Back from the hill farmers' machinery co-operative. They reseed and fertilise slopes where no tractor can go. They want a heavy-lift quadcopter drone with a granule spreader, and would place 60 a year with their members.

**Flying**
- Payload 13 kg, spreader included. Their licence ends at 30 kg take-off mass.
- Peak thrust 162 N a rotor, for gusty slopes.
- At least 15 minutes' hover at full load.
- 44.4 V supply, to suit the chargers they own.
- The pilot needs a picture from level to 70° below it.
- Their insurer wants side lights, and a means of stopping the rotors that doesn't depend on the main radio.

**Spreading**
- At least 12 litres of granules up to 5 mm, thrown to both sides at 15 kg a minute.
- The landing gear must not stand in the thrown granules.
- One person takes the spreader off by hand to refill it.

**Size and ground**
- Rotors turning, it must stay within 2.0 x 1.8 m, and 0.6 m high: that is the trailer deck they fly from.
- With propellers, legs and spreader off, it goes into a van locker of 750 x 750 x 500 mm. Nobody should have to disconnect motor wiring for that.
- Level landings of 3 g at full mass. 60 mm clear under everything but the landing gear, for stubble.

**Surroundings**
- 0 to 40 °C, light rain, fertiliser dust on everything.

**Buyer**
The co-operative's workshop has a saw, a drill, a lathe and a small mill. They expect to replace a bent arm or leg themselves, from stock they can order anywhere. Price matters in the usual way: a middle-priced machine, neither a toy nor a showpiece. Processes and suppliers are ours to choose.

## Design

**What the brief loads**

Take-off weight is 30 x 9.81 = 294 N, or 73.6 N a rotor in hover. Peak thrust is 4 x 162 = 648 N, 2.2 times that. A 3 g landing puts 3 x 294 / 2 = 441 N on each skid. The empty spreader is budgeted at 1.65 kg, which leaves 11.35 kg for granules; as designed it comes to about 2 kg.

**1. Large propellers, for the hover time.** Four 737 mm propellers stand on a 1,250 mm diagonal. The rear pair is 828 mm apart, so its tips pass 91 mm from each other. The front pair is wider, at 1,012 mm. Two 13.5 Ah cartridges in parallel, used to 80%, give 27 x 0.8 / 83 A = 0.26 h, just under 16 minutes; the current is an estimate. Cartridges of 17 Ah would give 20 minutes. But at 4 kg each, a tenth of it case and plug, they would weigh 2 x 3.6 kg x 3.5 / 17 = 1.5 kg more, and the licence has no room for that. Hover power rises as the diameter falls: 508 mm propellers would need 1.45 times as much and end below 11 minutes.

**2. Direct drive.** Torque follows thrust. At 5.3 N m for 162 N, hover takes 5.3 x 73.6 / 162 = 2.4 N m against 2.7 rated. So an outrunner with an 80 x 17 mm stator needs no gears. Thrust passes from the 12 mm shaft through a circlip and the lower 6001 bearing into a shoulder of the base. The speed controller lies in the pod below, against its aluminium ceiling.

**3. Arms that fold down.** Rigid arms would leave the motors 2 x (506 + 44) = 1,100 mm across, too wide for the locker. Arms that unplug would break the motor leads. So each arm folds 90° about a 4 mm pin, 283 mm from its rotor. The pin lies 11.5 mm below the tube's axis, so thrust closes the stop faces. A hand-turned sleeve bridges the joint and tightens on a 20° cone. It takes 21 / 1.5 = 14 turns to free: slow, but no tool is needed.

**4. Aluminium tube instead of carbon.** Carbon would be lighter. But 25 x 1.5 mm tube of 6082-T6, a common alloy, can be sawn and drilled in the co-operative's own workshop. At the clamp's edge it sees 162 N x 401 mm = 65 N m; over a section modulus of 614 mm³ that is 106 MPa, under half its yield of about 250. 7075 tube with 1 mm walls would save 0.25 kg over arms and legs, but it is a specialist's stock and not sold everywhere. The price is mass, as the check shows.

**5. A flat body.** Two 2.5 mm 7075 plates stand 40 mm apart on 17 standoffs. Milled clamps fill that height at each arm's root. A printed wall and foam gaskets close the sides. A notch in the nose gives the camera its view down.

**6. Two hangers carry everything below.** Two 6 mm cross plates cradle the battery bay, hold both leg pivots and carry the payload rails. The spreader hangs from a plate that slides into the rails from behind. A spring plunger latches it and is pulled back by hand.

**7. Legs locked by geometry.** Each leg leans out 13°, so landing turns it about its pivot with 441 N x 87 mm = 38 N m. A servo on the pivot stalls at 3.2 N m and would be overrun. Instead the servo turns a crankshaft, and two links join it to the leg. With the leg down the cranks lie 5° past dead centre against a stop rod, so the landing load presses them onto the rod. Lifting a leg of some 0.55 kg takes about 0.7 N m at the crank, against 1.1 rated. The strut, 22 x 1.5 mm, sees 32 N m at the knuckle's mouth: 32,000 / 464 = 69 MPa. Raised 80°, the legs are above the throw.

**8. A spinning disc with two outlets.** One outlet would favour one side of the track, so two opposite ones, 31 cm² together, feed a six-vaned disc. At 800 rpm, 15 kg a minute needs 0.25 kg/s x 84 rad/s x (0.118 m)² = 0.29 N m. The ungeared motor is rated 0.45, and it also turns the stirrer. A toothed ring opens both outlets at once; its servo's 2 N m stall becomes 6 N m through the 1:3 gear.

**9. Camera and wiring.** The 9 g camera sits on a micro servo of 0.18 N m, which tilts it from 70° up to 80° down. Arm leads run inside the tubes. Folding draws π/2 x 11.5 = 18 mm of lead past the pin; two loose turns in the outer tube store 25 mm. All four throttle lines pass through a termination unit with its own receiver and cell.

**How 60 a year are made**
- Plates, hangers, saddle: laser-cut. The body plates' outlines are then chamfered, since hands lift there.
- Arm and leg tubes: sawn and drilled in jigs.
- Hinges, sleeves, motor bases and caps: turned, then milled. Each motor base has both bearing seats bored in one chucking.
- Clamps, pods, knuckles, tees, links: milled from 6061.
- Bay, door, walls, disc, gate, housing: sintered PA12, as no mould would pay at this number.
- Hopper: rotation-moulded HDPE, since it is one large hollow shell. Skid caps: moulded EPDM.
- Bought: motors' active parts, propellers, cartridges, servos, bearings, electronics. Screws in the spreader are stainless.

**Assembly and service**
1. Build motors, pods and arms as units; bond and rivet the tubes.
2. Fit standoffs, boards and walls to the bottom plate.
3. Push the arms through the walls and clamp them; a dowel sets each arm's roll and length. Draw in the leads.
4. Screw on the bay, then hangers, legs and rails as one unit.
5. Close the top plate. Slide in the cartridges, fit the door, then the spreader, and the propellers last.
6. For the locker: four screws free a propeller, one bolt a leg.

**Check against the brief**
- Payload 13 kg: missed at the licence's 30 kg, where about 12.6 kg remain.
- Take-off mass 30 kg: missed. The budget is 17 + 13 kg. With 17 Ah cartridges and thin 7075 tubes the estimate would be 31.6 kg; the 13.5 Ah cartridges save 1.5 kg and the thicker tubes take 0.25 kg back, so the pieces as designed bring it to 31.6 - 1.5 + 0.25 = 30.35 kg. Carbon tubes would save about 0.5 kg, but at the cost of the members' own repairs. So the two body plates, 1.5 kg together, must lose at least 0.4 kg through thinner sheet; their stiffness has to be worked out, and the aircraft weighed. Until then the members must load 0.35 kg less granules.
- Thrust 162 N: to be tested. It needs an estimated 42.5 V, so it fades as the batteries empty, and sooner than it would with 17 Ah. If it falls short before 80% is used, the motors need another winding.
- Hover 15 minutes: just under 16 calculated, at 30 kg. Air at 40 °C asks about 4% more power and leaves 15 at best, so this is to be tested on a hot day at full load; if it falls short, more mass must go.
- 44.4 V: met, 12 cells x 3.7 V. Whether the chargers suit the cartridges' plug has to be asked of the co-operative.
- View 70° down: met, 80°, but with the spreader on, the hopper's front end covers part of the picture, from about 83° down.
- Side lights and separate stop: met, green right and red left under the pods, and a stop on its own receiver.
- 12 litres: met, about 14.
- Granules of 5 mm to both sides: outlets 30 mm wide, to be tested.
- 15 kg a minute: calculated at 800 rpm, to be tested. At 1,200 rpm the same sum takes 0.44 N m of the rated 0.45 and leaves almost none for the stirrer, so a wide throw costs flow.
- Legs out of the throw: met, raised about 260 mm above the vanes.
- Refilling by hand: taking the spreader off is met, once the cable's plug is unscrewed; sliding it back in full, at up to 13 kg, is to be tested. The front lid lies under the battery bay, so the spreader must come off to fill both mouths.
- 2.0 x 1.8 x 0.6 m: met, 1.75 x 1.58 x 0.52 m.
- Locker: met, about 640 x 640 x 420 mm. Folded arms have no catch and hang loose, below all else; a strap for them and a rest for the body must be added.
- 3 g landing: missed as drawn, because of the crank pins. The strut holds by calculation in a level touchdown, at 69 of about 250 MPa; the rest of the path, and one corner first, need a trial. Before it the crank pins need a stronger steel: their 8 mm ends see about 1,040 N x 12.6 mm / 50 mm³ = 260 MPa, too much for annealed 303.
- 60 mm clearance: met, 77 mm under the controller's box.
- 0 to 40 °C: to be tested. Cold cells give less charge and voltage, so hover and thrust must be measured at 0 °C too. At 30.35 kg the rear motors hover near 2.5 N m, and their controllers may reach about 95 °C; their maker must state the limit.
- Rain and dust: to be tested, once the retract and camera servos are waterproof types and the motor bearings sealed.
- Workshop repair: met for the legs, whose tubes are bolted and cut from ordinary 6082-T6 stock, 22 x 1.5 mm. For the arms to be tested, since a bent tube must come out of its bonded hinge.
- Price: not costed, and due before release.

Other weak spots stay open: aluminium threads running on aluminium in the lock sleeves, which need grease and a wear test; printed gate teeth, which could suffer if the gate jams, so the servo's torque must be limited; a small air gap under the spreader housing's screws, to be closed; and an aerial that clears the hopper by under 3 mm and must move.

To the co-operative: the model that follows still has the 2.5 mm body plates. The change to thinner ones holds up its release, for your licence.

design.py (build123d, millimetres) builds the pieces and their assembly, and ends with product, the parts list, where each made piece names the folder of its shop programs. Its other words: bodies: what moves as one, the first standing still; joins: how the copies of a body hold; joints: a tree, each at 0 in the pose drawn; stops: copies that meet at the end of a range; loops: pins that close a linkage; couples: gears, screws, belts and cables; cables: drawn only; order: each copy with the way it comes from, and how far; show: about six seconds of the product at work; carries: the load of its use; yearly: how many are made in a year; spec: the ratings, loads, sizes and flows of such a product; drives: what moves each axis; tools: tool points with their payload; balances: it walks, flies, swims or balances. Part 1 of 4:

FILE: design.py
"""Heavy-lift quadcopter with folding arms, retracting legs and a granule spreader.

x points to the aircraft's right, y to its nose, z up; it stands on its skid caps.
"""

import functools
import math

from build123d import *


# ---------------------------------------------------------------- screw holes
CLEAR = {2: 2.4, 3: 3.4, 4: 4.5}  # clearance hole of each thread
PITCH = {2: 0.4, 3: 0.5, 4: 0.7}
INSERT_D, INSERT_L = 4, 4  # heat-set insert M3
PILOT = 2.3  # for 2.9 mm tapping screws
LEAD_IN = 0.5

# ---------------------------------------------------------------- layout
ARM_Z = 437  # height of the arms' axes
REAR_ROTOR, FRONT_ROTOR = (414, -423), (506, 423)  # the front pair stands wider
REAR_HEADING, FRONT_HEADING = -43, 29
ARMS = [  # name, rotor, heading, hand (1 turns anticlockwise), angle of the propeller
    ("rear right", REAR_ROTOR, REAR_HEADING, -1, 39),
    ("front right", FRONT_ROTOR, FRONT_HEADING, 1, -58),
    ("front left", (-FRONT_ROTOR[0], FRONT_ROTOR[1]), 180 - FRONT_HEADING, -1, 54),
    ("rear left", (-REAR_ROTOR[0], REAR_ROTOR[1]), 180 - REAR_HEADING, 1, -44),
]
SIDES, HANDS = [("right", 1), ("left", -1)], [1, -1]

# ---------------------------------------------------------------- body
PLATE_T, BODY_H = 2.5, 40
PLATE_EDGE = 0.3  # chamfer round both faces of each plate, where hands lift the aircraft
FLOOR_Z, ROOF_Z = ARM_Z - BODY_H / 2, ARM_Z + BODY_H / 2
BELLY_Z, DECK_Z = FLOOR_Z - PLATE_T, ROOF_Z + PLATE_T
TAIL_Y, NOTCH_Y = -160, 148
OUTLINE = [(93, TAIL_Y, 8), (109.5, -175, 5), (145, -137, 5), (135, -120, 12), (154, 182, 20), (173, 206.5, 6),
           (146, 255.5, 20), (114, 279, 8), (82, 266, 12), (64, 226, 30), (52, 172, 20), (30, NOTCH_Y, 20)]  # right half: x, y, corner radius
WALL_T, WALL_INSET, WALL_GAP, LUG_INSET = 2.5, 0.5, 2, 4.5  # only its lugs bear on the plates
WALL_SPLIT_Y = 24  # seam between the front and rear wall
GASKET_T = 3  # self-adhesive foam on each plate, squeezed into the gap of the wall
STANDOFF_D, STANDOFF_THREAD, LUG_D = 6, 7, 12
INNER_STANDOFFS = [(75, -44), (75, 12), (75, 68)]  # right half
WALL_STANDOFFS = [(82, -152.5), (129, -104), (138.5, 46), (114, 270), (44, 153), (0, 141)]
BATTERY_GROMMET, SERVO_GROMMET = (80, 200), (113, -62)  # slit grommets that close round their leads; the holes pass the plugs
LARGE_GROMMET, SMALL_GROMMET, LARGE_GROMMET_PITCH = (26, 5.5, 31), (12, 3.2, 16), 6.6  # hole, bore, flange; the large one has four bores
ARM_GROMMET, NOSE_GROMMET, BOX_GROMMET = (30, 24.5, 34), (9, 6, 12), (14, 10, 18)

# ---------------------------------------------------------------- arms; stations are measured inward from the rotor
TUBE_D, TUBE_WALL = 25, 1.5
TUBE_SEAT, GLUE_SEAT = TUBE_D + 0.1, TUBE_D + 0.2  # in a pod's clamp, and in a hinge
CLAMP_AT, CLAMP_SPAN = 425, 38  # the middle of a clamp, and the distance of its two saddles
CLAMP_W, CLAMP_T, CLAMP_GAP, CLAMP_PITCH, CLAMP_WEB = 43, 10, 0.6, 35, 2.5
CLAMP_L = CLAMP_SPAN + CLAMP_T
CLAMP_H = (BODY_H - CLAMP_GAP) / 2
CLAMP_SEAT, CLAMP_FOOT, CLAMP_THREAD = (6, 4), 19, 6.5  # counterbore, and the pitch and depth of the lower half's tapped holes
KEY_D, KEY_L, KEY_TIP = 4, 8, 11  # a dowel in the upper half enters the tube, and sets the arm's roll and length
KEY_FIT, KEY_PLAY = KEY_D - 0.02, KEY_D + 0.04
FOLD_AT, FOLD_RANGE = 283, 90  # the arms fold downward
SOCKET_D, SOCKET_DEPTH, INNER_HINGE_L, OUTER_HINGE_L = 28, 40, 65, 57
SPIGOT_D, SPIGOT_L, FLANGE_L = 33.9, 12, 15  # the sleeve bridges these two spigots
LOCK_D, LOCK_PITCH, LOCK_L, LOCK_END, RELIEF_W = 30, 1.5, 10, 46, 3  # M30 x 1.5
SLEEVE_D, SLEEVE_BORE, SLEEVE_GAP = 42, 34, 1  # the gap stays open behind the inner spigot, so that the cone takes the load
FLUTES, FLUTE_R, FLUTE_DEPTH, FLUTE_L = 12, 5.5, 1, 27
CONE_AT, CONE_ANGLE, CONE_LAND = 11, 20, 1.5  # the sleeve tightens on a cone of the outer half
CONE_SLOPE = math.tan(math.radians(CONE_ANGLE))
CONE_R = SPIGOT_D / 2 + CONE_SLOPE * (FLANGE_L - CONE_AT)
SLEEVE_FREE, SLEEVE_TRAVEL = 21, 31.7  # run back so far it frees the arm, and so far it meets the inner rivet's head, still on its thread
CABLE_BORE, CABLE_EDGE = 13, 0.8  # its edges are broken where the leads bend
PIN_D, PIN_L, PIN_DROP, KNUCKLE_R, TONGUE_W, FORK_W, LAP_X = 4, 18, 11.5, 4, 7, 7.2, 2
PIN_FIT, PIN_PLAY = PIN_D - 0.02, PIN_D + 0.04  # tight in the tongue, free in the fork
STOP_DEPTH = SPIGOT_D / 2 - PIN_DROP  # the folded arm lies against the floor of the fork
RING_BORE, RING_CORD, RING_AT, RING_GROOVE = 30.5, 2, 7.4, 2.6  # greased O-ring, squeezed 12%, that brakes the sleeve
RIVET_D, RIVET_HOLE, RIVET_BACK = 3.2, 3.3, 8  # blind rivets, and how far they stand from a socket's mouth
INNER_TUBE = (FOLD_AT + INNER_HINGE_L - SOCKET_DEPTH, 452)
OUTER_TUBE = (49, FOLD_AT - OUTER_HINGE_L + SOCKET_DEPTH)

# ---------------------------------------------------------------- pods; z from the arm's axis
POD_TOP, POD_BOTTOM, POD_CEILING = 7, -17, 0
NECK_D, NECK_FROM, NECK_TO = 30, 46, 85
POD_OUTLINE = [(-NECK_FROM, NECK_D / 2 + 1), (-30, 25), (22, 25), (34, 15)]  # one half
POD_POCKET, POD_POCKET_R = (-42, 32, 37), 8.5  # from x, to x, width
EAR_W, EAR_BOTTOM, SLIT_W, SLIT_END, SLIT_TOP = 14, -21, 2.5, 54, -12
PINCH_AT, PINCH_Z, PINCH_SEAT, POD_RIVET_AT = (64, 78), -16.8, 6, 66
FEED_D, FEED_Z, FEED_END, PHASE_SLOT, PHASE_X = 13, -5.5, -36, (17, 7), -31.5  # cable ways
PHASE_BORE, FEED_BORE = (14.2, 4.6), 11.5  # of their rubber liners
COVER_T, COVER_THREAD, COVER_SCREWS = 2, 6, [(x, y) for x in (-24, 16) for y in (-21.75, 21.75)]
LENS_D, LENS_H, LENS_SPIGOT, LENS_WALL = 38, 8, 32, 1.5
LIGHT_BOARD_D, LIGHT_BOARD_T = 28, 1
ESC, ESC_X, ESC_RIBS = (70, 30, 15), -4, (-26, 22)  # two ribs of the cover hold it against the pod's ceiling, on thermal paste

# ---------------------------------------------------------------- motors; z from the pod's top
MOTOR_D, MOTOR_H = 88, 28
BASE_D, BASE_T, PILOT_D, PILOT_L = 76, 2, 31, 1.5
MOTOR_CIRCLE, MOTOR_THREAD, MOTOR_SEAT = 40, 8.5, (8, 2.5)  # four M4, and their counterbore
VENTS, VENT_R, VENT_W, VENT_ARC = 6, 32, 6, 34  # windows in the base
BEARING_BORE, BEARING_D, BEARING_W = 12, 28, 8  # 6001 C3
BEARING_SEAT, BEARING_JOURNAL = BEARING_D + 0.02, BEARING_BORE + 0.01  # H7 and k5: the inner rings are tight, the outer rings slide
BEARING_Z = (1, 12)
BEARING_TOP, BEARING_GAP = BEARING_Z[1] + BEARING_W, BEARING_Z[1] - BEARING_Z[0] - BEARING_W
WAVE_SPRING = (27.6, 23, 1.4)  # under the upper outer ring, 3.4 high when free: outside, bore, fitted height; drawn without its waves
STATOR_D, STATOR_BORE, STATOR_Z, STATOR_H, COIL_H, SLOTS = 80, 50, 4.5, 17, 21, 24
YOKE_BORE, YOKE_Z, YOKE_TOP, MAGNET_T, POLES = 84, 4, 23.5, 1.6, 28
CAP_TOP, CAP_T, CAP_RIM, HUB_D, HUB_Z = 26.5, 2, 1.5, 32, 21
SHAFT_FIT, SHAFT_HEAD, SHAFT_HEAD_L, SHAFT_END = 14, 17, 2, -1.5
CLIP_GROOVE, CLIP_W = 11.5, 1.1  # DIN 471, 12 x 1
PROP_CIRCLE, PROP_BORE = 23, 10  # propeller seat: four M3 and a spigot

# ---------------------------------------------------------------- propellers, 29 x 9.5 inch
PROP_HUB_D, PROP_HUB_H, PROP_PLATE_D, PROP_PLATE_T = 34, 12, 30, 2.5
BLADE = [  # radius, leading edge, trailing edge, their heights, thickness
    (14, 15, -15, 6, 6, 11), (30, 15, -15, 7, 5, 10.5), (50, 17, -20, 9, 2, 9), (70, 20, -36, 11, -7, 7),
    (95, 22, -48, 12, -14, 6), (125, 23, -50, 11, -12, 5.5), (170, 23, -44, 10, -5, 5), (230, 21, -34, 10, 1, 4),
    (290, 18, -24, 10, 5, 3), (335, 15, -17, 10, 7, 2.4), (357, 12, -13, 10, 8, 2), (368.5, 4, -10, 10, 9, 1.4)]

# ---------------------------------------------------------------- legs; x outward and y up from the pivot, z fore and aft
LEG_X, LEG_L, LEG_SPLAY, LEG_RANGE = 130, 385, 13, 80
LEG_D, LEG_WALL, SKID_L = 22, 1.5, 452
LEG_SEAT = LEG_D + 0.1
FOOT_D, FOOT_L, FOOT_END, FOOT_BORE, FOOT_FLUTES = 34, 48, 5, 21.6, 8
FOOT_ROUND = (9, 4)  # at its end and at its mouth
LEG_Z = FOOT_D / 2 + LEG_L * math.cos(math.radians(LEG_SPLAY))
FITTING_W, CROSS_HOLE = 28, 4.1  # knuckle and tee, and their M4 bolts
KNUCKLE_L, KNUCKLE_FLOOR, KNUCKLE_BOLT = 60, 22, 44
TEE_L, TEE_STEM, TEE_FLOOR, TEE_BOLT, TEE_WEB, TEE_ROUND = 70, 58, 14, 40, 7, 10
PIVOT_D, PIVOT_L, PIVOT_OUT, BOSS_D, BOSS_Z, LEVER_Z = 6, 20, 7, 14, 33, 18  # a short hardened pin in each end of the boss and of the lever
LEVER_R, LEVER_TIP, LEVER_HUB, LINK_END, LINK_L, LINK_T = 24, 5.5, 9, 8, 46, 5.8  # a link on each face of the lever
LEVER_ANGLE = 180 - LEG_RANGE / 2  # with the leg down
CRANK_R = LEVER_R * math.sin(math.radians(LEG_RANGE / 2))
CRANK_OVER = 5  # with the leg down the cranks lie so far past dead centre, against the stop rod; the servo's end point is trimmed to it
RETRACT_RANGE = 180 + CRANK_OVER
LINK_LEAN = math.asin(CRANK_R * math.sin(math.radians(CRANK_OVER)) / LINK_L)
CRANK_AT = (LEVER_R * math.cos(math.radians(LEVER_ANGLE)), CRANK_R * (1 - math.cos(math.radians(CRANK_OVER))) - LINK_L * math.cos(LINK_LEAN))
CRANK_T, CRANK_HUB, CRANK_TIP, JOURNAL_D, JOURNAL_L = 9, 12, 8.5, 20, 7.7  # two cranks and their pin make a crankshaft
CRANK_PIN_D, CRANK_PIN_L, CRANK_Z = 10, 65, BOSS_Z - CRANK_T  # the cranks are pressed up to the pin's shoulders, in line on a mandrel through their reamed middles
CRANK_SEAT = (6, 4.2)  # sinks the screws' heads under the link
PIVOT_FIT, CRANK_FIT, LINK_EYES = PIVOT_D - 0.02, 8, (CRANK_PIN_D + 0.05, PIVOT_D + 0.05)  # reamed
PIVOT_BUSH, CRANK_BUSH = (PIVOT_D, 8, 6, 12), (JOURNAL_D, 22, 7, 28)  # bore, outside, length, flange
STOP_D, STOP_SPIGOT, STOP_ANGLE, STOP_THREAD = 8, (6, 5.5), 165, 11  # the stop rods also space and locate the two hangers
SPACER_L = 15

# ---------------------------------------------------------------- servos
STANDARD_SERVO = dict(length=40.4, width=20, ears=54.5, pitch=(49.5, 10), hole=4.4, up=10, down=26.7, axis=10.1, collar=(13, 1.6), spline=(5.9, 3.8), screw=3)
MICRO_SERVO = dict(length=22.8, width=12.2, ears=32.3, pitch=(27.8, 0), hole=2.4, up=6.8, down=15.9, axis=6.1, collar=(11.6, 4), spline=(4.8, 3), screw=2)
STANDARD_HORN = dict(d=20, t=3.5, web=1.5, circle=14, eye=6)  # round horns, splined to the servos; eye clears the middle screw's head
MICRO_HORN = dict(d=16, t=2.5, web=1.2, circle=11, eye=4.2)
EAR_T = 2.5

# ---------------------------------------------------------------- batteries
VOLTS, FULL_VOLTS = 44.4, 50.4  # two cartridges, each of two six-cell batteries in series
PACK, PACK_X, PACK_Z, PACK_REAR = (88, 312, 58), 45, 380, -156
PACK_GRIP, PACK_LIP = (64, 13, 20), 7  # two finger pockets behind the door: width, height, depth
PACK_PLUG, PACK_PLUG_X, PLUG_LEAD = (38, 16, 16), 18, 1.5  # blind-mate plug with two 8 mm contacts; it stands off the middle, as a key
SOCKET, SOCKET_FLOAT, SOCKET_FLANGE, SOCKET_SCREW = (44, 20, 22), 1, (4, 44), 17
PACK_PAD, PAD_GAP, PAD_X = (24, 3, 30), 2, 22  # foam that presses each cartridge against the door
BAY_W, BAY_WALL, BAY_R, BAY_BOTTOM, BAY_REAR, BULKHEAD_T = 184, 2.2, 3, 348.8, -153, 6
BAY_FRONT = PACK_REAR + PACK[1] + PAD_GAP
BAY_LIP, BAY_LIP_T, BAY_PLAY = 8, 2, 0.4  # lips that hold the cartridges down
BAY_SCREWS = [(96.5, -92), (96.5, 62), (96.5, 145)]
DOOR_W, DOOR_T, DOOR_L, DOOR_R, DOOR_EDGE, DOOR_BOTTOM = 195, 2.5, 22, 7, 4, 346
WINDOW, WINDOW_X = (52, 22), 42
DOOR_DROP, CLAW_Y, CLAW_Z, CLAW = 9, -145, 18, (2.7, 5, 8)  # the door is pushed on low, then up, so that its claws pass behind the bay's
BAY_NUB, DOOR_NUB = [(0, -6), (1.8, -1.5), (1.8, -1), (0, 0.8)], [(3, -2.2), (3, 4.5), (1.3, 0), (1.3, -0.5)]  # its detent: out from the bay's side, height

# ---------------------------------------------------------------- two hangers carry both legs and the payload, and cradle the bay
HANGER_T, HANGER_FACE, HANGER_PLAY, HANGER_SCREWS, EDGE_THREAD = 6, BOSS_Z + 1.1, 0.3, (100, 116, 132), 9
HANGER_Y = [way * (HANGER_FACE + HANGER_T / 2) for way in (-1, 1)]
CHEEK = [(9, -6, 8), (-7, -66, 4), (-36, -66, 1)]  # a hanger's end, from the leg's pivot: x, y, corner radius
RAIL_W, RAIL_H, RAIL_X, RAIL_REAR, RAIL_L = 16, 12, 92, -100, 150  # grooved rails; x is their outer face
GROOVE_W, GROOVE_DEPTH, GROOVE_MOUTH = 4.4, 6, (9, 6)  # the mouth flares: width, length
RAIL_SCREW_X = RAIL_X - (RAIL_W - GROOVE_DEPTH) / 2
LATCH_Y, LATCH_D, LATCH_PIN, LATCH_TRAVEL, LATCH_THREAD, LATCH_HEX, LATCH_KNOB = -90, 8, 4, 4, 15, (10, 5), (18, 17)  # index plunger M8 x 1 in the left rail
SADDLE_T, SADDLE_PLAY, SADDLE_NOSE, SADDLE_TAIL = 4, 0.3, (7, 20), 8  # the plate that slides into the rails from behind; the spreader is drawn off to fill both mouths
SADDLE_X, SADDLE_Y, SADDLE_FRONT, SADDLE_WINDOW = (42, 68), (-45, 85), 100, (132, 106)  # y from the hopper's middle
SADDLE_POST, POST_SPIGOT = (14, 11), 7  # the posts' spigots pass through the hopper's roof, so that the screws don't squeeze it
BACKING_T, BACKING = 6, [(117, 30, 4), (101, 30, 4), (101, 9, 8), (33, 9, 4)]  # under the roof, they bring the load out to the side walls; one half
NUT_HOLE, NUT_HEAD, NUT_L = 6, 1, 15  # closed blind rivet nut M4

# ---------------------------------------------------------------- hopper; y from its middle, z from its bottom
HOPPER_Y, HOPPER_Z, HOPPER_H, HOPPER_WALL, HOPPER_EDGE, NECK_EDGE = -45, 131, 181, 3, 12, 6
HOPPER = [  # height, half width, half length, fullness; the floor falls at 30 degrees, and granules slide on it from about 20
    (NECK_EDGE, 82, 82, 2), (10, 82, 83, 2), (18, 82, 94, 2), (34, 83, 121, 2.2), (48, 96, 144, 2.4), (62, 111, 167, 2.7), (78, 126, 193, 3.1),
    (104, 132, 234, 3.9), (122, 132, 244, 4.4), (140, 132, 246, 4.5), (HOPPER_H - HOPPER_EDGE, 132, 246, 4.5)]
OUTLET_D, OUTLET_CIRCLE = 118, 136
LID = [(106, 124, 14), (106, 182, 36), (56, 222, 90)]  # right half: x, y, corner radius
LID_T, LID_LAP = 2.5, 6
LID_BARB, LID_SPRING, LID_SPRING_Y, LID_SLIT = 0.8, 16, 144, 1.2  # the barbs are meant to cam out, at a pull of about 25 N
GRIP_D, GRIP_Y, GRIP_BAR, GRIP_DEPTH = 62, 182, 8, 16
RAIL_Z, PAYLOAD_TRAVEL = HOPPER_Z + HOPPER_H + SADDLE_POST[1] + GROOVE_W / 2, HOPPER_Y + SADDLE_FRONT - RAIL_REAR

# ---------------------------------------------------------------- spreader; z from the hopper's bottom
FLOOR_T, FLOOR_R, SHROUD_T, SHROUD_R, SKIRT_R, SKIRT_Z = 5, 80, 2.2, 126, 132, -19  # under the hopper
GUARD_R, GUARD_W, GUARD_Z, GUARD_T = 146, 10, -41, 6
STAY_W, BOX_STAY = 6, (-29, 14)  # the broad stay carries the box and shields its cables: from angle, through angle
EYE_R, EYE_Z, EYE_D, EYE_ANGLES = 98, 3.5, 10, (120, 45, -80)  # cable eyes
THROAT_R, THROAT_ARC, THROATS = (25, 55), 75, (90, 270)  # two opposite outlets, 31 cm2 in all, for granules to 6 mm
DISC_R, DISC_T, VANES, VANE_FROM, VANE_TO, VANE_H = 130, 3, 6, 30, 118, 10
DISC_MOTOR_D, DISC_MOTOR_H, DISC_MOTOR_CIRCLE, DISC_SEAT_CIRCLE, DISC_THREAD = 46.4, 35, 25, 12, 6  # outrunner 4020
DISC_CUP_D, DISC_CUP = DISC_MOTOR_D + 0.8, 10  # the disc's hub, in which the motor's bell sits: bore and depth
DISC_MOTOR_SEAT, MOTOR_LEAD = (6.2, 2), (16, 86, 3.6)  # its screws are sunk; its lead lies in a groove under the floor: from x, to x, width
STIR_SHAFT, STIR_SHAFT_Z, STIR_FLAT, STIR_SCREW_Z = 5, 13, 2, 10  # the motor's shaft goes on through the floor to the stirrer
STIR_D, STIR_H, STIR_SKIRT, STIR_PIN, STIR_PIN_Z = 16, 25, (40, 0.5, 6.5), (4, 40), 20  # skirt: diameter, from z, to z
GATE_T, GATE_ARC, GATE_RANGE, GATE_LAP, GATE_RIM, GATE_SERVO_Z = 4, 85, 80, 1, (2.3, 4), 7  # a toothed ring with two blades
GEAR_MODULE, GATE_TEETH, PINION_TEETH, BACKLASH = 2, 72, 24, 0.4
GATE_X, PINION_RANGE = -GEAR_MODULE * (GATE_TEETH + PINION_TEETH) / 2, GATE_RANGE * GATE_TEETH / PINION_TEETH
GUIDE_R, GUIDE_ANGLES, GUIDE = 63, (60, 180, 300), (3, 4.5, GATE_T + 1.5, 9)  # flanged spacers in its slots: bore, outside, length, flange
BOX = (112, 200, -77, -27, -54, -33)  # the controller's box: x, y and z from and to
BOX_WALL, BOX_ROOM_X = 2, 146
SPREADER_DRIVER, SPREADER_DRIVER_AT = (34, 22, 10), (168, -52)
BOX_SCREWS, BOX_GLAND = [(192, -69), (152, -35)], (177, -50)

# ---------------------------------------------------------------- antennas
POST_AT, POST_SCREW = (88, 234), 10
POST = [(0, 0, 17, 21), (7, 1, 16, 18), (16, 6, 14, 14), (32, 14, 13, 13), (46, 22, 10, 10)]  # height, lean, half width, half length
HELIX_D, HELIX_H, HELIX_STUB = 15, 11, (8, 6)
PUCK_D, PUCK_H, PUCK_Y, PUCK_RISE, PUCK_SCREW = 84, 20, -200, 23, 16
MAST_Y, MAST_SCREW = -145, 9  # the puck's bracket
WHIP_D, WHIP_L, WHIP_LEAN, WHIP_STUD = 13, 118, 9, 6
WHIPS = [(102, 172, 55), (132, 160, 0)]  # x, y, the way it leans
STUB_AT, STUB_L = (-137, 125), 50  # the termination unit's own aerial
LEAD_HOLE = 5  # sealed round the lead with silicone, which isn't drawn
LEAD_SPIGOT = 9  # under posts and bracket: it locates them, and lines the plate's hole

# ---------------------------------------------------------------- avionics
BOARD, BOARD_Y, BOARD_SPACER, BOARD_SCREWS = (138, 130, 1.6), 12, 3, [(x, y) for x in (-28, 28) for y in (-40, 40)]
BOARD_Z = FLOOR_Z + BOARD_SPACER
XT90, XT30 = (21, 46, 11), (10, 22, 5.5)  # mated pairs: width, length, height
PLUG_LAP = 14  # how far each pair lies on the board
PLUG_PITCH, MODULE_PLUG_Y = 22.5, -22
TRAY, TRAY_T, TRAY_POST, TRAY_SLOT = (66, 96), 3, 12, (20, 60)
TRAY_Z = BOARD_Z + BOARD[2] + TRAY_POST
CONTROLLER, CONTROLLER_PAD = (45, 85, 17), 2
POWER_MODULE, RADIO, HEADING_UNIT = (22, 40, 14), (36, 60, 16), (30, 46, 12)
POWER_MODULE_AT, CONVERTER_AT, RADIO_AT, HEADING_UNIT_AT = (100, 0), (0, -92), (108, 105), (0, -126)
ALTIMETER, ALTIMETER_AT = (20, 32, 16), (-108, 250)
RANGER, RANGER_LENS = (14, 14, 9), 8
RANGER_SIDE_Y, RANGER_NOSE_X, RANGER_UP = -5, -15, (-35, -120)
PORTS, PORT_D = [(-108, 168), (-132, 158)], 12
PORT_H, PORT_THREAD, PORT_PLUG_L = 12, 6, 36
CAMERA_Y, CAMERA_Z, CAMERA_W, CAMERA_SERVO_X, BRACKET_T = 186, 424, 19, 29.3, 7.5
CAMERA_RANGE = [-80, 70]
BRACKET_SCREWS = [(14, 426), (14, 436)]  # x, z

# ---------------------------------------------------------------- turned outlines: radius, height and, where there is one, a chamfer
INNER_HINGE = [
    (CABLE_BORE / 2, KNUCKLE_R), (SPIGOT_D / 2, KNUCKLE_R), (SPIGOT_D / 2, -RING_AT), (RING_BORE / 2, -RING_AT), (RING_BORE / 2, -RING_AT - RING_GROOVE),
    (SPIGOT_D / 2, -RING_AT - RING_GROOVE), (SPIGOT_D / 2, -SPIGOT_L, LEAD_IN), (SOCKET_D / 2, -SPIGOT_L), (SOCKET_D / 2, -SPIGOT_L - RELIEF_W),
    (LOCK_D / 2, -SPIGOT_L - RELIEF_W), (LOCK_D / 2, 1 - LOCK_END), (SOCKET_D / 2, -LOCK_END), (SOCKET_D / 2, -INNER_HINGE_L, 0.3),
    (GLUE_SEAT / 2, -INNER_HINGE_L, LEAD_IN), (GLUE_SEAT / 2, SOCKET_DEPTH - INNER_HINGE_L), (CABLE_BORE / 2, SOCKET_DEPTH - INNER_HINGE_L, 1)]
OUTER_HINGE = [
    (CABLE_BORE / 2, -KNUCKLE_R), (SPIGOT_D / 2, -KNUCKLE_R), (SPIGOT_D / 2, CONE_AT), (CONE_R, FLANGE_L), (CONE_R, FLANGE_L + CONE_LAND, LEAD_IN),
    (SOCKET_D / 2, FLANGE_L + CONE_LAND), (SOCKET_D / 2, OUTER_HINGE_L, 0.3),
    (GLUE_SEAT / 2, OUTER_HINGE_L, LEAD_IN), (GLUE_SEAT / 2, OUTER_HINGE_L - SOCKET_DEPTH), (CABLE_BORE / 2, OUTER_HINGE_L - SOCKET_DEPTH, 1)]
SLEEVE_FLOOR = -SPIGOT_L - SLEEVE_GAP
SLEEVE = [
    (LOCK_D / 2, SLEEVE_FLOOR - LOCK_L), (SLEEVE_D / 2, SLEEVE_FLOOR - LOCK_L, 1), (SLEEVE_D / 2, FLANGE_L, 1), (CONE_R, FLANGE_L),
    (SLEEVE_BORE / 2, FLANGE_L - (CONE_R - SLEEVE_BORE / 2) / CONE_SLOPE), (SLEEVE_BORE / 2, SLEEVE_FLOOR), (LOCK_D / 2, SLEEVE_FLOOR)]
MOTOR_BASE = [
    (BEARING_SEAT / 2, -PILOT_L, 0.3), (PILOT_D / 2, -PILOT_L, 0.3), (PILOT_D / 2, 0), (BASE_D / 2, 0, LEAD_IN), (BASE_D / 2, BASE_T, LEAD_IN),
    (STATOR_BORE / 2 + 1.5, BASE_T), (STATOR_BORE / 2 + 1.5, STATOR_Z), (STATOR_BORE / 2 - 0.03, STATOR_Z), (STATOR_BORE / 2 - 0.03, BEARING_TOP, LEAD_IN),
    (BEARING_SEAT / 2, BEARING_TOP, LEAD_IN), (BEARING_SEAT / 2, BEARING_Z[1] - WAVE_SPRING[2]), (BEARING_D / 2 - 1.5, BEARING_Z[1] - WAVE_SPRING[2]),
    (BEARING_D / 2 - 1.5, BEARING_Z[0] + BEARING_W), (BEARING_SEAT / 2, BEARING_Z[0] + BEARING_W)]
ROTOR_CAP = [
    (SHAFT_FIT / 2, HUB_Z), (HUB_D / 2, HUB_Z), (HUB_D / 2, CAP_TOP - CAP_T), (YOKE_BORE / 2 - CAP_RIM, CAP_TOP - CAP_T), (YOKE_BORE / 2 - CAP_RIM, YOKE_TOP - CAP_RIM),
    (YOKE_BORE / 2 - 0.03, YOKE_TOP - CAP_RIM, 0.3), (YOKE_BORE / 2 - 0.03, YOKE_TOP), (MOTOR_D / 2, YOKE_TOP), (MOTOR_D / 2, CAP_TOP, 1.5),
    (HUB_D / 2, CAP_TOP), (HUB_D / 2, MOTOR_H, LEAD_IN), (SHAFT_HEAD / 2 + 0.1, MOTOR_H), (SHAFT_HEAD / 2 + 0.1, MOTOR_H - SHAFT_HEAD_L),
    (SHAFT_FIT / 2, MOTOR_H - SHAFT_HEAD_L, LEAD_IN)]
MOTOR_SHAFT = [
    (0, SHAFT_END), (BEARING_JOURNAL / 2, SHAFT_END, LEAD_IN), (BEARING_JOURNAL / 2, BEARING_Z[0] - CLIP_W), (CLIP_GROOVE / 2, BEARING_Z[0] - CLIP_W),
    (CLIP_GROOVE / 2, BEARING_Z[0]), (BEARING_JOURNAL / 2, BEARING_Z[0]), (BEARING_JOURNAL / 2, BEARING_TOP), (SHAFT_FIT / 2 + 0.02, BEARING_TOP, 0.3),
    (SHAFT_FIT / 2 + 0.02, MOTOR_H - SHAFT_HEAD_L), (SHAFT_HEAD / 2, MOTOR_H - SHAFT_HEAD_L), (SHAFT_HEAD / 2, MOTOR_H - 0.2),
    (PROP_BORE / 2 - 0.03, MOTOR_H - 0.2), (PROP_BORE / 2 - 0.03, MOTOR_H + 6, LEAD_IN), (0, MOTOR_H + 6)]
STANDOFF_OUTLINE = [(0, 0), (STANDOFF_D / 2, 0, 0.3), (STANDOFF_D / 2, BODY_H, 0.3), (0, BODY_H)]
PROP_PLATE = [(0, 0), (PROP_PLATE_D / 2, 0), (PROP_PLATE_D / 2, PROP_PLATE_T, LEAD_IN), (0, PROP_PLATE_T)]
CRANK_H = CRANK_T + JOURNAL_L
CRANK_BLANK = [
    (STANDARD_HORN["eye"] / 2, 0), (CRANK_R + CRANK_TIP + 1, 0), (CRANK_R + CRANK_TIP + 1, CRANK_T), (JOURNAL_D / 2 - 0.025, CRANK_T),
    (JOURNAL_D / 2 - 0.025, CRANK_H, LEAD_IN), (STANDARD_HORN["eye"] / 2, CRANK_H)]
CRANK_PIN_OUTLINE = [
    (0, -CRANK_PIN_L / 2), (CRANK_FIT / 2 + 0.015, -CRANK_PIN_L / 2, LEAD_IN), (CRANK_FIT / 2 + 0.015, -CRANK_Z), (CRANK_PIN_D / 2, -CRANK_Z),
    (CRANK_PIN_D / 2, CRANK_Z), (CRANK_FIT / 2 + 0.015, CRANK_Z), (CRANK_FIT / 2 + 0.015, CRANK_PIN_L / 2, LEAD_IN), (0, CRANK_PIN_L / 2)]
STOP_END = HANGER_FACE + STOP_SPIGOT[1]
STOP_ROD = [
    (0, -STOP_END), (STOP_SPIGOT[0] / 2 - 0.015, -STOP_END, 0.3), (STOP_SPIGOT[0] / 2 - 0.015, -HANGER_FACE), (STOP_D / 2, -HANGER_FACE),
    (STOP_D / 2, HANGER_FACE), (STOP_SPIGOT[0] / 2 - 0.015, HANGER_FACE), (STOP_SPIGOT[0] / 2 - 0.015, STOP_END, 0.3), (0, STOP_END)]
SADDLE_POST_OUTLINE = [
    (CLEAR[4] / 2, -HOPPER_WALL), (POST_SPIGOT / 2, -HOPPER_WALL, 0.3), (POST_SPIGOT / 2, 0), (SADDLE_POST[0] / 2, 0, LEAD_IN),
    (SADDLE_POST[0] / 2, SADDLE_POST[1]), (CLEAR[4] / 2, SADDLE_POST[1])]
STIRRER = [(0, STIR_SKIRT[1]), (STIR_SKIRT[0] / 2, STIR_SKIRT[1]), (STIR_SKIRT[0] / 2, STIR_SKIRT[1] + 1), (STIR_D / 2, STIR_SKIRT[2]), (STIR_D / 2, STIR_H, 2), (0, STIR_H)]


# ================================================================ helpers
UP, DOWN, FORE, AFT, RIGHT, LEFT = (0, 0, 1), (0, 0, -1), (0, 1, 0), (0, -1, 0), (1, 0, 0), (-1, 0, 0)
ON_FLOOR = (Align.CENTER, Align.CENTER, Align.MIN)


def polar(radius, angle):
    return radius * math.cos(math.radians(angle)), radius * math.sin(math.radians(angle))


def bolt_circle(diameter, start=45):
    return [polar(diameter / 2, start + 90 * k) for k in range(4)]


def both_sides(points):
    """The right half's points, then their mirror images in reverse."""
    return [*points, *[(-x, *rest) for x, *rest in reversed(points) if x]]


def at_height(points, z):
    return [(x, y, z) for x, y in points]


def holes(diameter, depth, places, way=DOWN):
    with Locations(*[Plane(place, z_dir=way) for place in places]):
        Cylinder(diameter / 2, depth, align=ON_FLOOR, mode=Mode.SUBTRACT)


def tapped(size, depth, places, way=DOWN):
    """Blind tapped holes, drilled three pitches deeper."""
    holes(size, depth, places, way)
    holes(size - PITCH[size], depth + 3 * PITCH[size], places, way)


def lead_in(diameter, place, way=DOWN, size=LEAD_IN):
    with Locations(Plane(place, z_dir=way)):
        Cone(diameter / 2 + size, diameter / 2, size, align=ON_FLOOR, mode=Mode.SUBTRACT)


def bosses(diameter, height, places, way=UP):
    with Locations(*[Plane(place, z_dir=way) for place in places]):
        Cylinder(diameter / 2, height, align=ON_FLOOR)


def block(x0, x1, y0, y1, z0, z1, mode=Mode.ADD):
    with Locations(((x0 + x1) / 2, (y0 + y1) / 2, (z0 + z1) / 2)):
        Box(abs(x1 - x0), abs(y1 - y0), abs(z1 - z0), mode=mode)


def chamfered(outline):
    """A turned outline as plain corners."""
    points = []
    for k, (r, z, *edge) in enumerate(outline):
        if not edge:
            points.append((r, z))
            continue
        for other in (outline[k - 1], outline[(k + 1) % len(outline)]):
            share = edge[0] / math.dist((r, z), other[:2])
            points.append((r + (other[0] - r) * share, z + (other[1] - z) * share))
    return points


def half_section(outline):
    with BuildSketch(Plane.XZ) as sketch:
        Polygon(*chamfered(outline), align=None)
    return sketch.sketch


def rounded_outline(corners, inset=0, z=0):
    """A sketch through corners (x, y, radius), drawn in by inset."""
    with BuildSketch(Plane.XY.offset(z)) as sketch:
        Polygon(*[corner[:2] for corner in corners], align=None)
        for x, y, radius in corners:
            fillet(sketch.vertices().sort_by_distance((x, y, 0))[0], radius)
        if inset:
            offset(amount=-inset)
    return sketch.sketch


def lever_outline(hub, tip, reach, angle=0, z=0):
    """A sketch of two circles and their tangents."""
    spread = math.degrees(math.acos((hub - tip) / reach))
    end = Vector(*polar(reach, angle))
    with BuildSketch(Plane.XY.offset(z)) as sketch:
        with BuildLine():
            left, right = [(Vector(*polar(hub, angle + a)), end + Vector(*polar(tip, angle + a))) for a in (spread, -spread)]
            ThreePointArc(left[0], polar(-hub, angle), right[0])
            Line(*right)
            ThreePointArc(right[1], polar(reach + tip, angle), left[1])
            Line(left[1], left[0])
        make_face()
    return sketch.sketch


def sector(inner, outer, angle, arc, z=0):
    """A sketch of a part of a ring, whose middle lies at the angle."""
    with BuildSketch(Plane.XY.offset(z)) as sketch:
        with BuildLine():
            near, far = [CenterArc((0, 0), radius, angle - arc / 2, arc) for radius in (inner, outer)]
            Line(near @ 0, far @ 0)
            Line(near @ 1, far @ 1)
        make_face()
    return sketch.sketch


def gear_outline(teeth, first=0, count=None):
    """A sketch of a 20 degree involute gear, with count teeth from the angle first on."""
    pitch = GEAR_MODULE * teeth / 2
    base, root, tip = pitch * math.cos(math.radians(20)), pitch - 1.25 * GEAR_MODULE, pitch + GEAR_MODULE

    def involute(radius):
        pressure = math.acos(min(base / radius, 1))
        return math.tan(pressure) - pressure

    def flank(radius, way):
        return polar(radius, way * math.degrees((math.pi * GEAR_MODULE - BACKLASH) / (4 * pitch) + involute(pitch) - involute(radius)))

    start = max(base, root)
    with BuildSketch() as tooth:
        with BuildLine():
            flanks = [Spline(*[flank(start + (tip - start) * k / 5, way) for k in range(6)]) for way in (-1, 1)]
            Line(flanks[0] @ 1, flanks[1] @ 1)
            Polyline(flanks[0] @ 0, flank(root - 1, -1), flank(root - 1, 1), flanks[1] @ 0)
        make_face()
    with BuildSketch() as gear:
        Circle(root)
        with PolarLocations(0, count or teeth, first, 360 * (count or teeth) / teeth):
            add(tooth.sketch)
    return gear.sketch


def blended(rows, x):
    """The row at x, on curves that pass through the given rows without overshoot."""
    rates = [[(v - u) / (b[0] - a[0]) for u, v in zip(a, b)] for a, b in zip(rows, rows[1:])]
    slopes = [rates[0], *([2 * p * q / (p + q) if p * q > 0 else 0 for p, q in zip(a, b)] for a, b in zip(rates, rates[1:])), rates[-1]]
    k = min(max(sum(row[0] <= x for row in rows) - 1, 0), len(rows) - 2)
    step = rows[k + 1][0] - rows[k][0]
    t = (x - rows[k][0]) / step
    return [(1 + 2 * t) * (1 - t) ** 2 * a + t * (1 - t) ** 2 * step * p + t * t * (3 - 2 * t) * b + t * t * (t - 1) * step * q
            for a, b, p, q in zip(rows[k], rows[k + 1], slopes[k], slopes[k + 1])]


def servo_ears(servo):
    middle = servo["axis"] - servo["length"] / 2
    return sorted({(middle + a * servo["pitch"][0] / 2, b * servo["pitch"][1] / 2) for a in (-1, 1) for b in (-1, 1)})


def servo_tip(servo):
    return servo["up"] + servo["collar"][1] + servo["spline"][1]


def horn_face(servo, horn):
    return servo_tip(servo) + horn["web"]


def horn_screws(horn):
    """Two of a horn's four holes."""
    return [(0, y * horn["circle"] / 2) for y in (-1, 1)]


def unit_screws(size):
    """The two tapped holes under an electronic unit."""
    return [(0, y * (size[1] / 2 - 6)) for y in (-1, 1)]


def plan(places):
    return [(place.position.X, place.position.Y) for place in places]


# ================================================================ places that several pieces share
ARM_FRAMES = [Pos(*rotor, ARM_Z) * Rot(0, 0, heading) for _, rotor, heading, _, _ in ARMS]  # x outward, origin on the rotor's axis
STANDOFFS = both_sides(INNER_STANDOFFS) + both_sides(WALL_STANDOFFS)
CLAMP_HOLES, FOOT_HOLES = [[(x * pitch / 2, z * CLAMP_SPAN / 2) for z in (-1, 1) for x in (-1, 1)] for pitch in (CLAMP_PITCH, CLAMP_FOOT)]  # across, along
CLAMP_SCREWS, CLAMP_FEET = [plan(arm * Pos(along - CLAMP_AT, across) for arm in ARM_FRAMES for across, along in pattern) for pattern in (CLAMP_HOLES, FOOT_HOLES)]
POST_SCREWS = [(side * POST_AT[0] + x, POST_AT[1]) for side in HANDS for x in (-POST_SCREW, POST_SCREW)]
MAST_SCREWS = [(x, MAST_Y) for x in (-MAST_SCREW, MAST_SCREW)]
HANGER_HOLES = [(side * x, y) for y in HANGER_Y for side in HANDS for x in HANGER_SCREWS]
BOARD_HOLES = [(x, y + BOARD_Y) for x, y in BOARD_SCREWS]
BATTERY_PLUGS = [Pos(side * row * PLUG_PITCH, BOARD[1] / 2) for side in HANDS for row in (0.5, 1.5)]  # on the board, two for each string
MOTOR_PLUGS = [Pos(math.copysign(PLUG_PITCH, x) * (2.5 if y > 0 else 1.5), math.copysign(BOARD[1] / 2, y)) * Rot(0, 0, 0 if y > 0 else 180) for _, (x, y), *_ in ARMS]
MODULE_PLUGS = [Pos(side * BOARD[0] / 2, MODULE_PLUG_Y) * Rot(0, 0, -90 * side) for side in HANDS] + [Pos(0, -BOARD[1] / 2) * Rot(0, 0, 180)]
PLUG_PINS = [(BATTERY_PLUGS, 10.9, 12.5, 3.8), (MOTOR_PLUGS, 10.9, 12.5, 3.8), (MODULE_PLUGS, 5, 9, 1.9)]  # pitch, distance from the edge, hole; plus lies toward each plug's own +x
UNITS = [*[(POWER_MODULE, Pos(side * POWER_MODULE_AT[0], POWER_MODULE_AT[1], FLOOR_Z)) for side in HANDS],
         *[(RADIO, Pos(side * RADIO_AT[0], RADIO_AT[1], FLOOR_Z)) for side in HANDS],
         (HEADING_UNIT, Pos(*HEADING_UNIT_AT, FLOOR_Z) * Rot(0, 0, 90)), (POWER_MODULE, Pos(*CONVERTER_AT, FLOOR_Z) * Rot(0, 0, 90))]
UNIT_HOLES = plan(place * Pos(*screw) for size, place in UNITS for screw in unit_screws(size))
ALTIMETER_HOLES = [(ALTIMETER_AT[0] + x, ALTIMETER_AT[1] + y) for x, y in unit_screws(ALTIMETER)]
AERIALS = [*[whip[:2] for whip in WHIPS], STUB_AT]
TOP_PLATE_HOLES = {
    CLEAR[3]: STANDOFFS + CLAMP_SCREWS + POST_SCREWS + MAST_SCREWS,
    LEAD_SPIGOT + 0.3: [*both_sides([POST_AT]), (0, MAST_Y)],
    RANGER_LENS + 0.2: [RANGER_UP]}
BOTTOM_PLATE_HOLES = {
    CLAMP_SEAT[0]: CLAMP_SCREWS,
    CLEAR[3]: STANDOFFS + CLAMP_FEET + HANGER_HOLES + both_sides(BAY_SCREWS) + BOARD_HOLES + UNIT_HOLES + ALTIMETER_HOLES,
    LEAD_HOLE: [ALTIMETER_AT],
    WHIP_STUD + 0.4: AERIALS,
    PORT_D + 0.2: PORTS,
    SMALL_GROMMET[0]: both_sides([SERVO_GROMMET]),
    LARGE_GROMMET[0]: both_sides([BATTERY_GROMMET])}
(FLANK_X, FLANK_Y, _), (SHOULDER_X, SHOULDER_Y, _) = OUTLINE[3:5]
FLANK_SLOPE = (SHOULDER_X - FLANK_X) / (SHOULDER_Y - FLANK_Y)
WALL_INSIDE = WALL_INSET + WALL_T
WALL_RANGERS = [  # on the wall's inner face, z looking out
    *[Plane((side * (FLANK_X + FLANK_SLOPE * (RANGER_SIDE_Y - FLANK_Y)), RANGER_SIDE_Y, ARM_Z), x_dir=UP, z_dir=(side, -FLANK_SLOPE, 0)).offset(-WALL_INSIDE) for side in HANDS],
    Plane((0, TAIL_Y + WALL_INSIDE, ARM_Z), x_dir=UP, z_dir=(0, -1, 0)),
    Plane((RANGER_NOSE_X, NOTCH_Y - WALL_INSIDE, ARM_Z + 8), x_dir=UP, z_dir=(0, 1, 0))]
REAR_MOUTH, FRONT_MOUTH = [(arm.inverse() * Pos(*corner[:2])).position.X for arm, corner in zip(ARM_FRAMES, (OUTLINE[1], OUTLINE[5]))]
ARM_MOUTHS = [  # where the arms pass the wall's inner face, z looking in
    Plane(arm * Pos(mouth - WALL_INSIDE, 0, 0) * Rot(0, -90, 0)) for arm, mouth in zip(ARM_FRAMES, (REAR_MOUTH, FRONT_MOUTH, FRONT_MOUTH, REAR_MOUTH))]
NOSE_MOUTH = Plane((17, NOTCH_Y - WALL_INSIDE, ARM_Z + 11), x_dir=UP, z_dir=AFT)  # for the camera's leads
LEVER_PIN = polar(LEVER_R, LEVER_ANGLE)
CRANK_PIN = tuple(a + b for a, b in zip(CRANK_AT, polar(CRANK_R, 90 + CRANK_OVER)))
STOP_AT = tuple(a + b for a, b in zip(CRANK_PIN, polar(CRANK_TIP + STOP_D / 2, STOP_ANGLE)))
HANGER_SEATS = {d: both_sides([(LEG_X + x, LEG_Z - BELLY_Z + y)]) for d, (x, y) in ((PIVOT_BUSH[1], (0, 0)), (CRANK_BUSH[1], CRANK_AT), (STOP_SPIGOT[0], STOP_AT))}
HANGER_EARS = both_sides([(LEG_X + CRANK_AT[0] + y, LEG_Z - BELLY_Z + CRANK_AT[1] - x) for x, y in servo_ears(STANDARD_SERVO)])
HANGER_FOOT = RAIL_Z + RAIL_H / 2 - BELLY_Z  # the edge that the rails lie against
GATE_EARS = [(GATE_X + y, -x) for x, y in servo_ears(STANDARD_SERVO)]
SADDLE_SCREWS = [(side * x, y) for side in HANDS for y in SADDLE_Y for x in SADDLE_X]
GUIDES = [polar(GUIDE_R, angle) for angle in GUIDE_ANGLES]
STRUT_L = LEG_L - KNUCKLE_FLOOR - TEE_FLOOR


# ================================================================ body
@functools.cache
def body_outline(inset=0):
    return rounded_outline(both_sides(OUTLINE), inset)


def drilled_plate(pattern):
    outline = body_outline()
    with BuildPart() as plate:
        extrude(outline, PLATE_T, dir=UP)
        chamfer(plate.edges().filter_by(Plane.XY), PLATE_EDGE)
        for diameter, places in pattern.items():
            holes(diameter, PLATE_T, at_height(places, PLATE_T))
    return plate.part


def make_top_plate():
    return drilled_plate(TOP_PLATE_HOLES)


def make_bottom_plate():
    blank = drilled_plate(BOTTOM_PLATE_HOLES)
    with BuildPart() as plate:
        add(blank)
        for place in at_height(CLAMP_SCREWS, 0):  # the clamp screws' access holes stay open underneath
            lead_in(CLAMP_SEAT[0], place, UP, PLATE_EDGE)
    return plate.part


@functools.cache
def wall_ring():
    """The whole wall, standing on z = 0; it is printed in two halves."""
    outside, inside, seat = body_outline(WALL_INSET), body_outline(WALL_INSIDE), body_outline(LUG_INSET)
    lugs, height = both_sides(WALL_STANDOFFS), BODY_H - 2 * WALL_GAP
    nose = NOTCH_Y - WALL_INSET
    with BuildPart() as wall:
        bosses(LUG_D, BODY_H, at_height(lugs, 0))
        extrude(seat, BODY_H, dir=UP, mode=Mode.INTERSECT)
        extrude(Pos(0, 0, WALL_GAP) * (outside - inside), height, dir=UP)
        bosses(LUG_D, height, at_height(lugs, WALL_GAP))
        holes(STANDOFF_D + 0.3, BODY_H, at_height(lugs, 0), UP)
        for mouth, grommet in (*[(mouth, ARM_GROMMET) for mouth in ARM_MOUTHS], (NOSE_MOUTH, NOSE_GROMMET)):
            holes(grommet[0], WALL_INSIDE + 1, [mouth.offset(1).origin - Vector(0, 0, FLOOR_Z)], -mouth.z_dir)
        for ranger in WALL_RANGERS:
            holes(RANGER_LENS + 0.3, WALL_INSIDE + 1, [ranger.offset(-1).origin - Vector(0, 0, FLOOR_Z)], ranger.z_dir)
        holes(CLEAR[3], WALL_T + 1, [(x, nose, z - FLOOR_Z) for x, z in BRACKET_SCREWS], AFT)
    return wall.part


def wall_half(keep):
    ring = wall_ring()
    with BuildPart() as wall:
        add(ring)
        split(bisect_by=Plane((0, WALL_SPLIT_Y, 0), z_dir=(0, 1, 0)), keep=keep)
    return wall.part


def make_front_wall():
    return wall_half(Keep.TOP)


def make_rear_wall():
    return wall_half(Keep.BOTTOM)


def make_gasket():
    outside, inside = body_outline(WALL_INSET), body_outline(WALL_INSIDE)
    with BuildPart() as gasket:
        extrude(outside, GASKET_T, dir=UP)
        extrude(inside, GASKET_T, dir=UP, mode=Mode.SUBTRACT)
    return gasket.part


def make_standoff():
    section = half_section(STANDOFF_OUTLINE)
    with BuildPart() as standoff:
        revolve(section, Axis.Z)
        tapped(3, STANDOFF_THREAD, [(0, 0, BODY_H)])
        tapped(3, STANDOFF_THREAD, [(0, 0, 0)], UP)
    return standoff.part


def clamp_half(hole):
    """Half of an arm's clamp: two saddles, which webs join so that the plates take the arm's moment edgewise. The tube's axis is z, and the half lies toward +y."""
    with BuildPart() as half:
        with BuildSketch(Plane.XZ.offset(-BODY_H / 2)):
            RectangleRounded(CLAMP_W, CLAMP_L, 1)
            RectangleRounded(CLAMP_W - 2 * CLAMP_WEB, CLAMP_SPAN - CLAMP_T, 4.5, mode=Mode.SUBTRACT)
        extrude(amount=CLAMP_H)
        Cylinder(TUBE_D / 2, CLAMP_L, mode=Mode.SUBTRACT)
        holes(hole, BODY_H, [(x, 0, z) for x, z in CLAMP_HOLES], FORE)
    return half.part

def make_upper_clamp():
    half = clamp_half(3)
    with BuildPart() as clamp:
        add(half)
        holes(KEY_FIT, BODY_H, [(0, 0, -CLAMP_SPAN / 2)], FORE)
    return clamp.part


def make_lower_clamp():
    half = clamp_half(CLEAR[3])
    with BuildPart() as clamp:
        add(half)
        holes(*CLAMP_SEAT, [(x, BODY_H / 2, z) for x, z in CLAMP_HOLES], AFT)
        tapped(3, CLAMP_THREAD, [(x, BODY_H / 2, z) for x, z in FOOT_HOLES], AFT)
    return clamp.part


def make_tray():
    with BuildPart() as tray:
        with BuildSketch():
            RectangleRounded(*TRAY, 6)
            SlotOverall(TRAY_SLOT[1], TRAY_SLOT[0], rotation=90, mode=Mode.SUBTRACT)
        extrude(amount=TRAY_T)
        holes(CLEAR[3], TRAY_T, at_height(BOARD_SCREWS, TRAY_T))
    return tray.part


def make_distribution_board():
    with BuildPart() as board:
        with BuildSketch():
            RectangleRounded(*BOARD[:2], 3)
        extrude(amount=BOARD[2])
        holes(3.2, BOARD[2], at_height(BOARD_SCREWS, BOARD[2]))
        for plugs, pitch, back, diameter in PLUG_PINS:
            holes(diameter, BOARD[2], at_height(plan(plug * Pos(x * pitch / 2, -back) for plug in plugs for x in (-1, 1)), BOARD[2]))
    return board.part


# ================================================================ arms
INNER_TUBE_RIVETS = [INNER_TUBE[1] - (FOLD_AT + INNER_HINGE_L - RIVET_BACK)]  # from the tube's inboard end
INNER_TUBE_KEY = INNER_TUBE[1] - (CLAMP_AT + CLAMP_SPAN / 2)
OUTER_TUBE_RIVETS = [SOCKET_DEPTH - RIVET_BACK, OUTER_TUBE[1] - POD_RIVET_AT]
STRUT_BOLTS = (TEE_BOLT - TEE_FLOOR, STRUT_L - (KNUCKLE_BOLT - KNUCKLE_FLOOR))  # from the strut's foot


def arm_tube(stations, rivets):
    with BuildPart() as tube:
        Cylinder(TUBE_D / 2, stations[1] - stations[0], align=ON_FLOOR)
        Hole(TUBE_D / 2 - TUBE_WALL)
        holes(RIVET_HOLE, TUBE_D, [(0, 0, z) for z in rivets], LEFT)
    return tube.part


def make_inner_tube():
    blank = arm_tube(INNER_TUBE, INNER_TUBE_RIVETS)
    with BuildPart() as tube:
        add(blank)
        holes(KEY_PLAY, TUBE_D, [(0, 0, INNER_TUBE_KEY)], LEFT)
    return tube.part


def make_outer_tube():
    return arm_tube(OUTER_TUBE, OUTER_TUBE_RIVETS)


def make_inner_hinge():
    """The fork. z runs outward from the stop face, x down."""
    section = half_section(INNER_HINGE)
    with BuildPart() as hinge:
        revolve(section, Axis.Z)
        with BuildSketch(Plane.XZ):
            Rectangle(SLEEVE_D, KNUCKLE_R, align=(Align.CENTER, Align.MIN))
            with Locations((PIN_DROP, -0.01)):
                Circle(KNUCKLE_R, mode=Mode.SUBTRACT)
        extrude(amount=SLEEVE_D, both=True, mode=Mode.SUBTRACT)
        block(0, SLEEVE_D, -FORK_W / 2, FORK_W / 2, -STOP_DEPTH, KNUCKLE_R, Mode.SUBTRACT)
        lead_in(CABLE_BORE, (0, 0, 0), DOWN, CABLE_EDGE)
        holes(PIN_PLAY, SLEEVE_D, [(PIN_DROP, -SLEEVE_D / 2, 0)], FORE)
        holes(RIVET_HOLE, SOCKET_D, [(0, 0, RIVET_BACK - INNER_HINGE_L)], LEFT)
    return hinge.part


def make_outer_hinge():
    """The tongue, in which the pin is tight."""
    section = half_section(OUTER_HINGE)
    with BuildPart() as hinge:
        revolve(section, Axis.Z)
        with BuildSketch(Plane.XZ):
            Rectangle(SLEEVE_D, KNUCKLE_R, align=(Align.CENTER, Align.MAX))
            with Locations((PIN_DROP, 0.01)):
                Circle(KNUCKLE_R, mode=Mode.SUBTRACT)
        extrude(amount=SLEEVE_D, both=True, mode=Mode.SUBTRACT)
        for side in (-1, 1):
            block(LAP_X, SLEEVE_D, side * TONGUE_W / 2, side * SLEEVE_D, -KNUCKLE_R, STOP_DEPTH, Mode.SUBTRACT)
        lead_in(CABLE_BORE, (0, 0, 0), UP, CABLE_EDGE)
        holes(PIN_FIT, SLEEVE_D, [(PIN_DROP, -SLEEVE_D / 2, 0)], FORE)
        holes(RIVET_HOLE, SOCKET_D, [(0, 0, OUTER_HINGE_L - RIVET_BACK)], LEFT)
    return hinge.part


def make_lock_sleeve():
    section = half_section(SLEEVE)
    with BuildPart() as sleeve:
        revolve(section, Axis.Z)
        with BuildSketch(Plane.XY.offset(FLANGE_L)):
            with PolarLocations(SLEEVE_D / 2 + FLUTE_R - FLUTE_DEPTH, FLUTES, 180 / FLUTES):
                Circle(FLUTE_R)
        extrude(amount=-FLUTE_L, mode=Mode.SUBTRACT)
    return sleeve.part


# ================================================================ pods and motors
def pod_plan():
    return [*POD_OUTLINE, *[(x, -y) for x, y in reversed(POD_OUTLINE)]]


def make_pod():
    """x runs outward; the origin is where the axes of tube and motor cross."""
    reach = math.hypot(EAR_W / 2, EAR_BOTTOM)
    tangent = polar(NECK_D / 2, math.degrees(math.atan2(EAR_BOTTOM, EAR_W / 2) + math.acos(NECK_D / 2 / reach)))
    left, right, width = POD_POCKET
    with BuildPart() as pod:
        with BuildSketch(Plane.XY.offset(POD_BOTTOM)):
            Polygon(*reversed(pod_plan()), align=None)
        extrude(amount=POD_TOP - POD_BOTTOM)
        with BuildSketch(Plane.YZ.offset(-NECK_TO)):
            Circle(NECK_D / 2)
            Polygon(tangent, (-tangent[0], tangent[1]), (-EAR_W / 2, EAR_BOTTOM), (EAR_W / 2, EAR_BOTTOM), align=None)
        extrude(amount=NECK_TO - NECK_FROM)
        with BuildSketch(Plane.XY.offset(POD_BOTTOM)):  # room for the speed controller
            with Locations(((left + right) / 2, 0)):
                RectangleRounded(right - left, width, POD_POCKET_R)
        extrude(amount=POD_CEILING - POD_BOTTOM, mode=Mode.SUBTRACT)
        holes(TUBE_SEAT, NECK_TO - OUTER_TUBE[0], [(-NECK_TO, 0, 0)], RIGHT)
        lead_in(TUBE_SEAT, (-NECK_TO, 0, 0), RIGHT)
        holes(FEED_D, NECK_TO + FEED_END, [(-NECK_TO, 0, FEED_Z)], RIGHT)
        with BuildSketch(Plane.XY.offset(EAR_BOTTOM)):  # clamp slit
            with Locations((-NECK_TO, 0)):
                SlotOverall(2 * (NECK_TO - SLIT_END), SLIT_W)
        extrude(amount=SLIT_TOP - EAR_BOTTOM, mode=Mode.SUBTRACT)
        pinches = [(-at, 0, PINCH_Z) for at in PINCH_AT]
        holes(3, NECK_D, pinches, AFT)
        holes(CLEAR[3], NECK_D, pinches, FORE)
        holes(PINCH_SEAT, NECK_D, [(x, EAR_W / 2, z) for x, _, z in pinches], FORE)
        holes(RIVET_HOLE, NECK_D, [(-POD_RIVET_AT, 0, 0)], UP)
        holes(PILOT_D + 0.1, PILOT_L + LEAD_IN, [(0, 0, POD_TOP)])
        holes(CLEAR[4], POD_TOP, at_height(bolt_circle(MOTOR_CIRCLE), POD_TOP))
        holes(*MOTOR_SEAT, at_height(bolt_circle(MOTOR_CIRCLE), POD_CEILING), UP)
        with BuildSketch():
            with Locations((PHASE_X, 0)):
                SlotOverall(*PHASE_SLOT, rotation=90)
        extrude(amount=POD_TOP, mode=Mode.SUBTRACT)
        tapped(3, COVER_THREAD, at_height(COVER_SCREWS, POD_BOTTOM), UP)
    return pod.part


def make_pod_cover():
    with BuildPart() as cover:
        with BuildSketch():
            Polygon(*reversed(pod_plan()), align=None)
            Circle(LENS_SPIGOT / 2 + 0.1, mode=Mode.SUBTRACT)
        extrude(amount=COVER_T)
        holes(CLEAR[3], COVER_T, at_height(COVER_SCREWS, COVER_T))
        seat, reach = COVER_T + POD_CEILING - POD_BOTTOM - ESC[2], POD_POCKET[2] / 2 - 0.5
        for x in ESC_RIBS:
            block(x - 1.5, x + 1.5, -reach, reach, COVER_T, seat + 4)
            block(x - 1.5, x + 1.5, -ESC[1] / 2 - 0.2, ESC[1] / 2 + 0.2, seat, seat + 4, Mode.SUBTRACT)
        end = ESC_X - ESC[0] / 2 - 0.2
        block(POD_POCKET[0] + 0.5, end, -10, 10, COVER_T, seat + 3)  # end stop, under the leads
    return cover.part
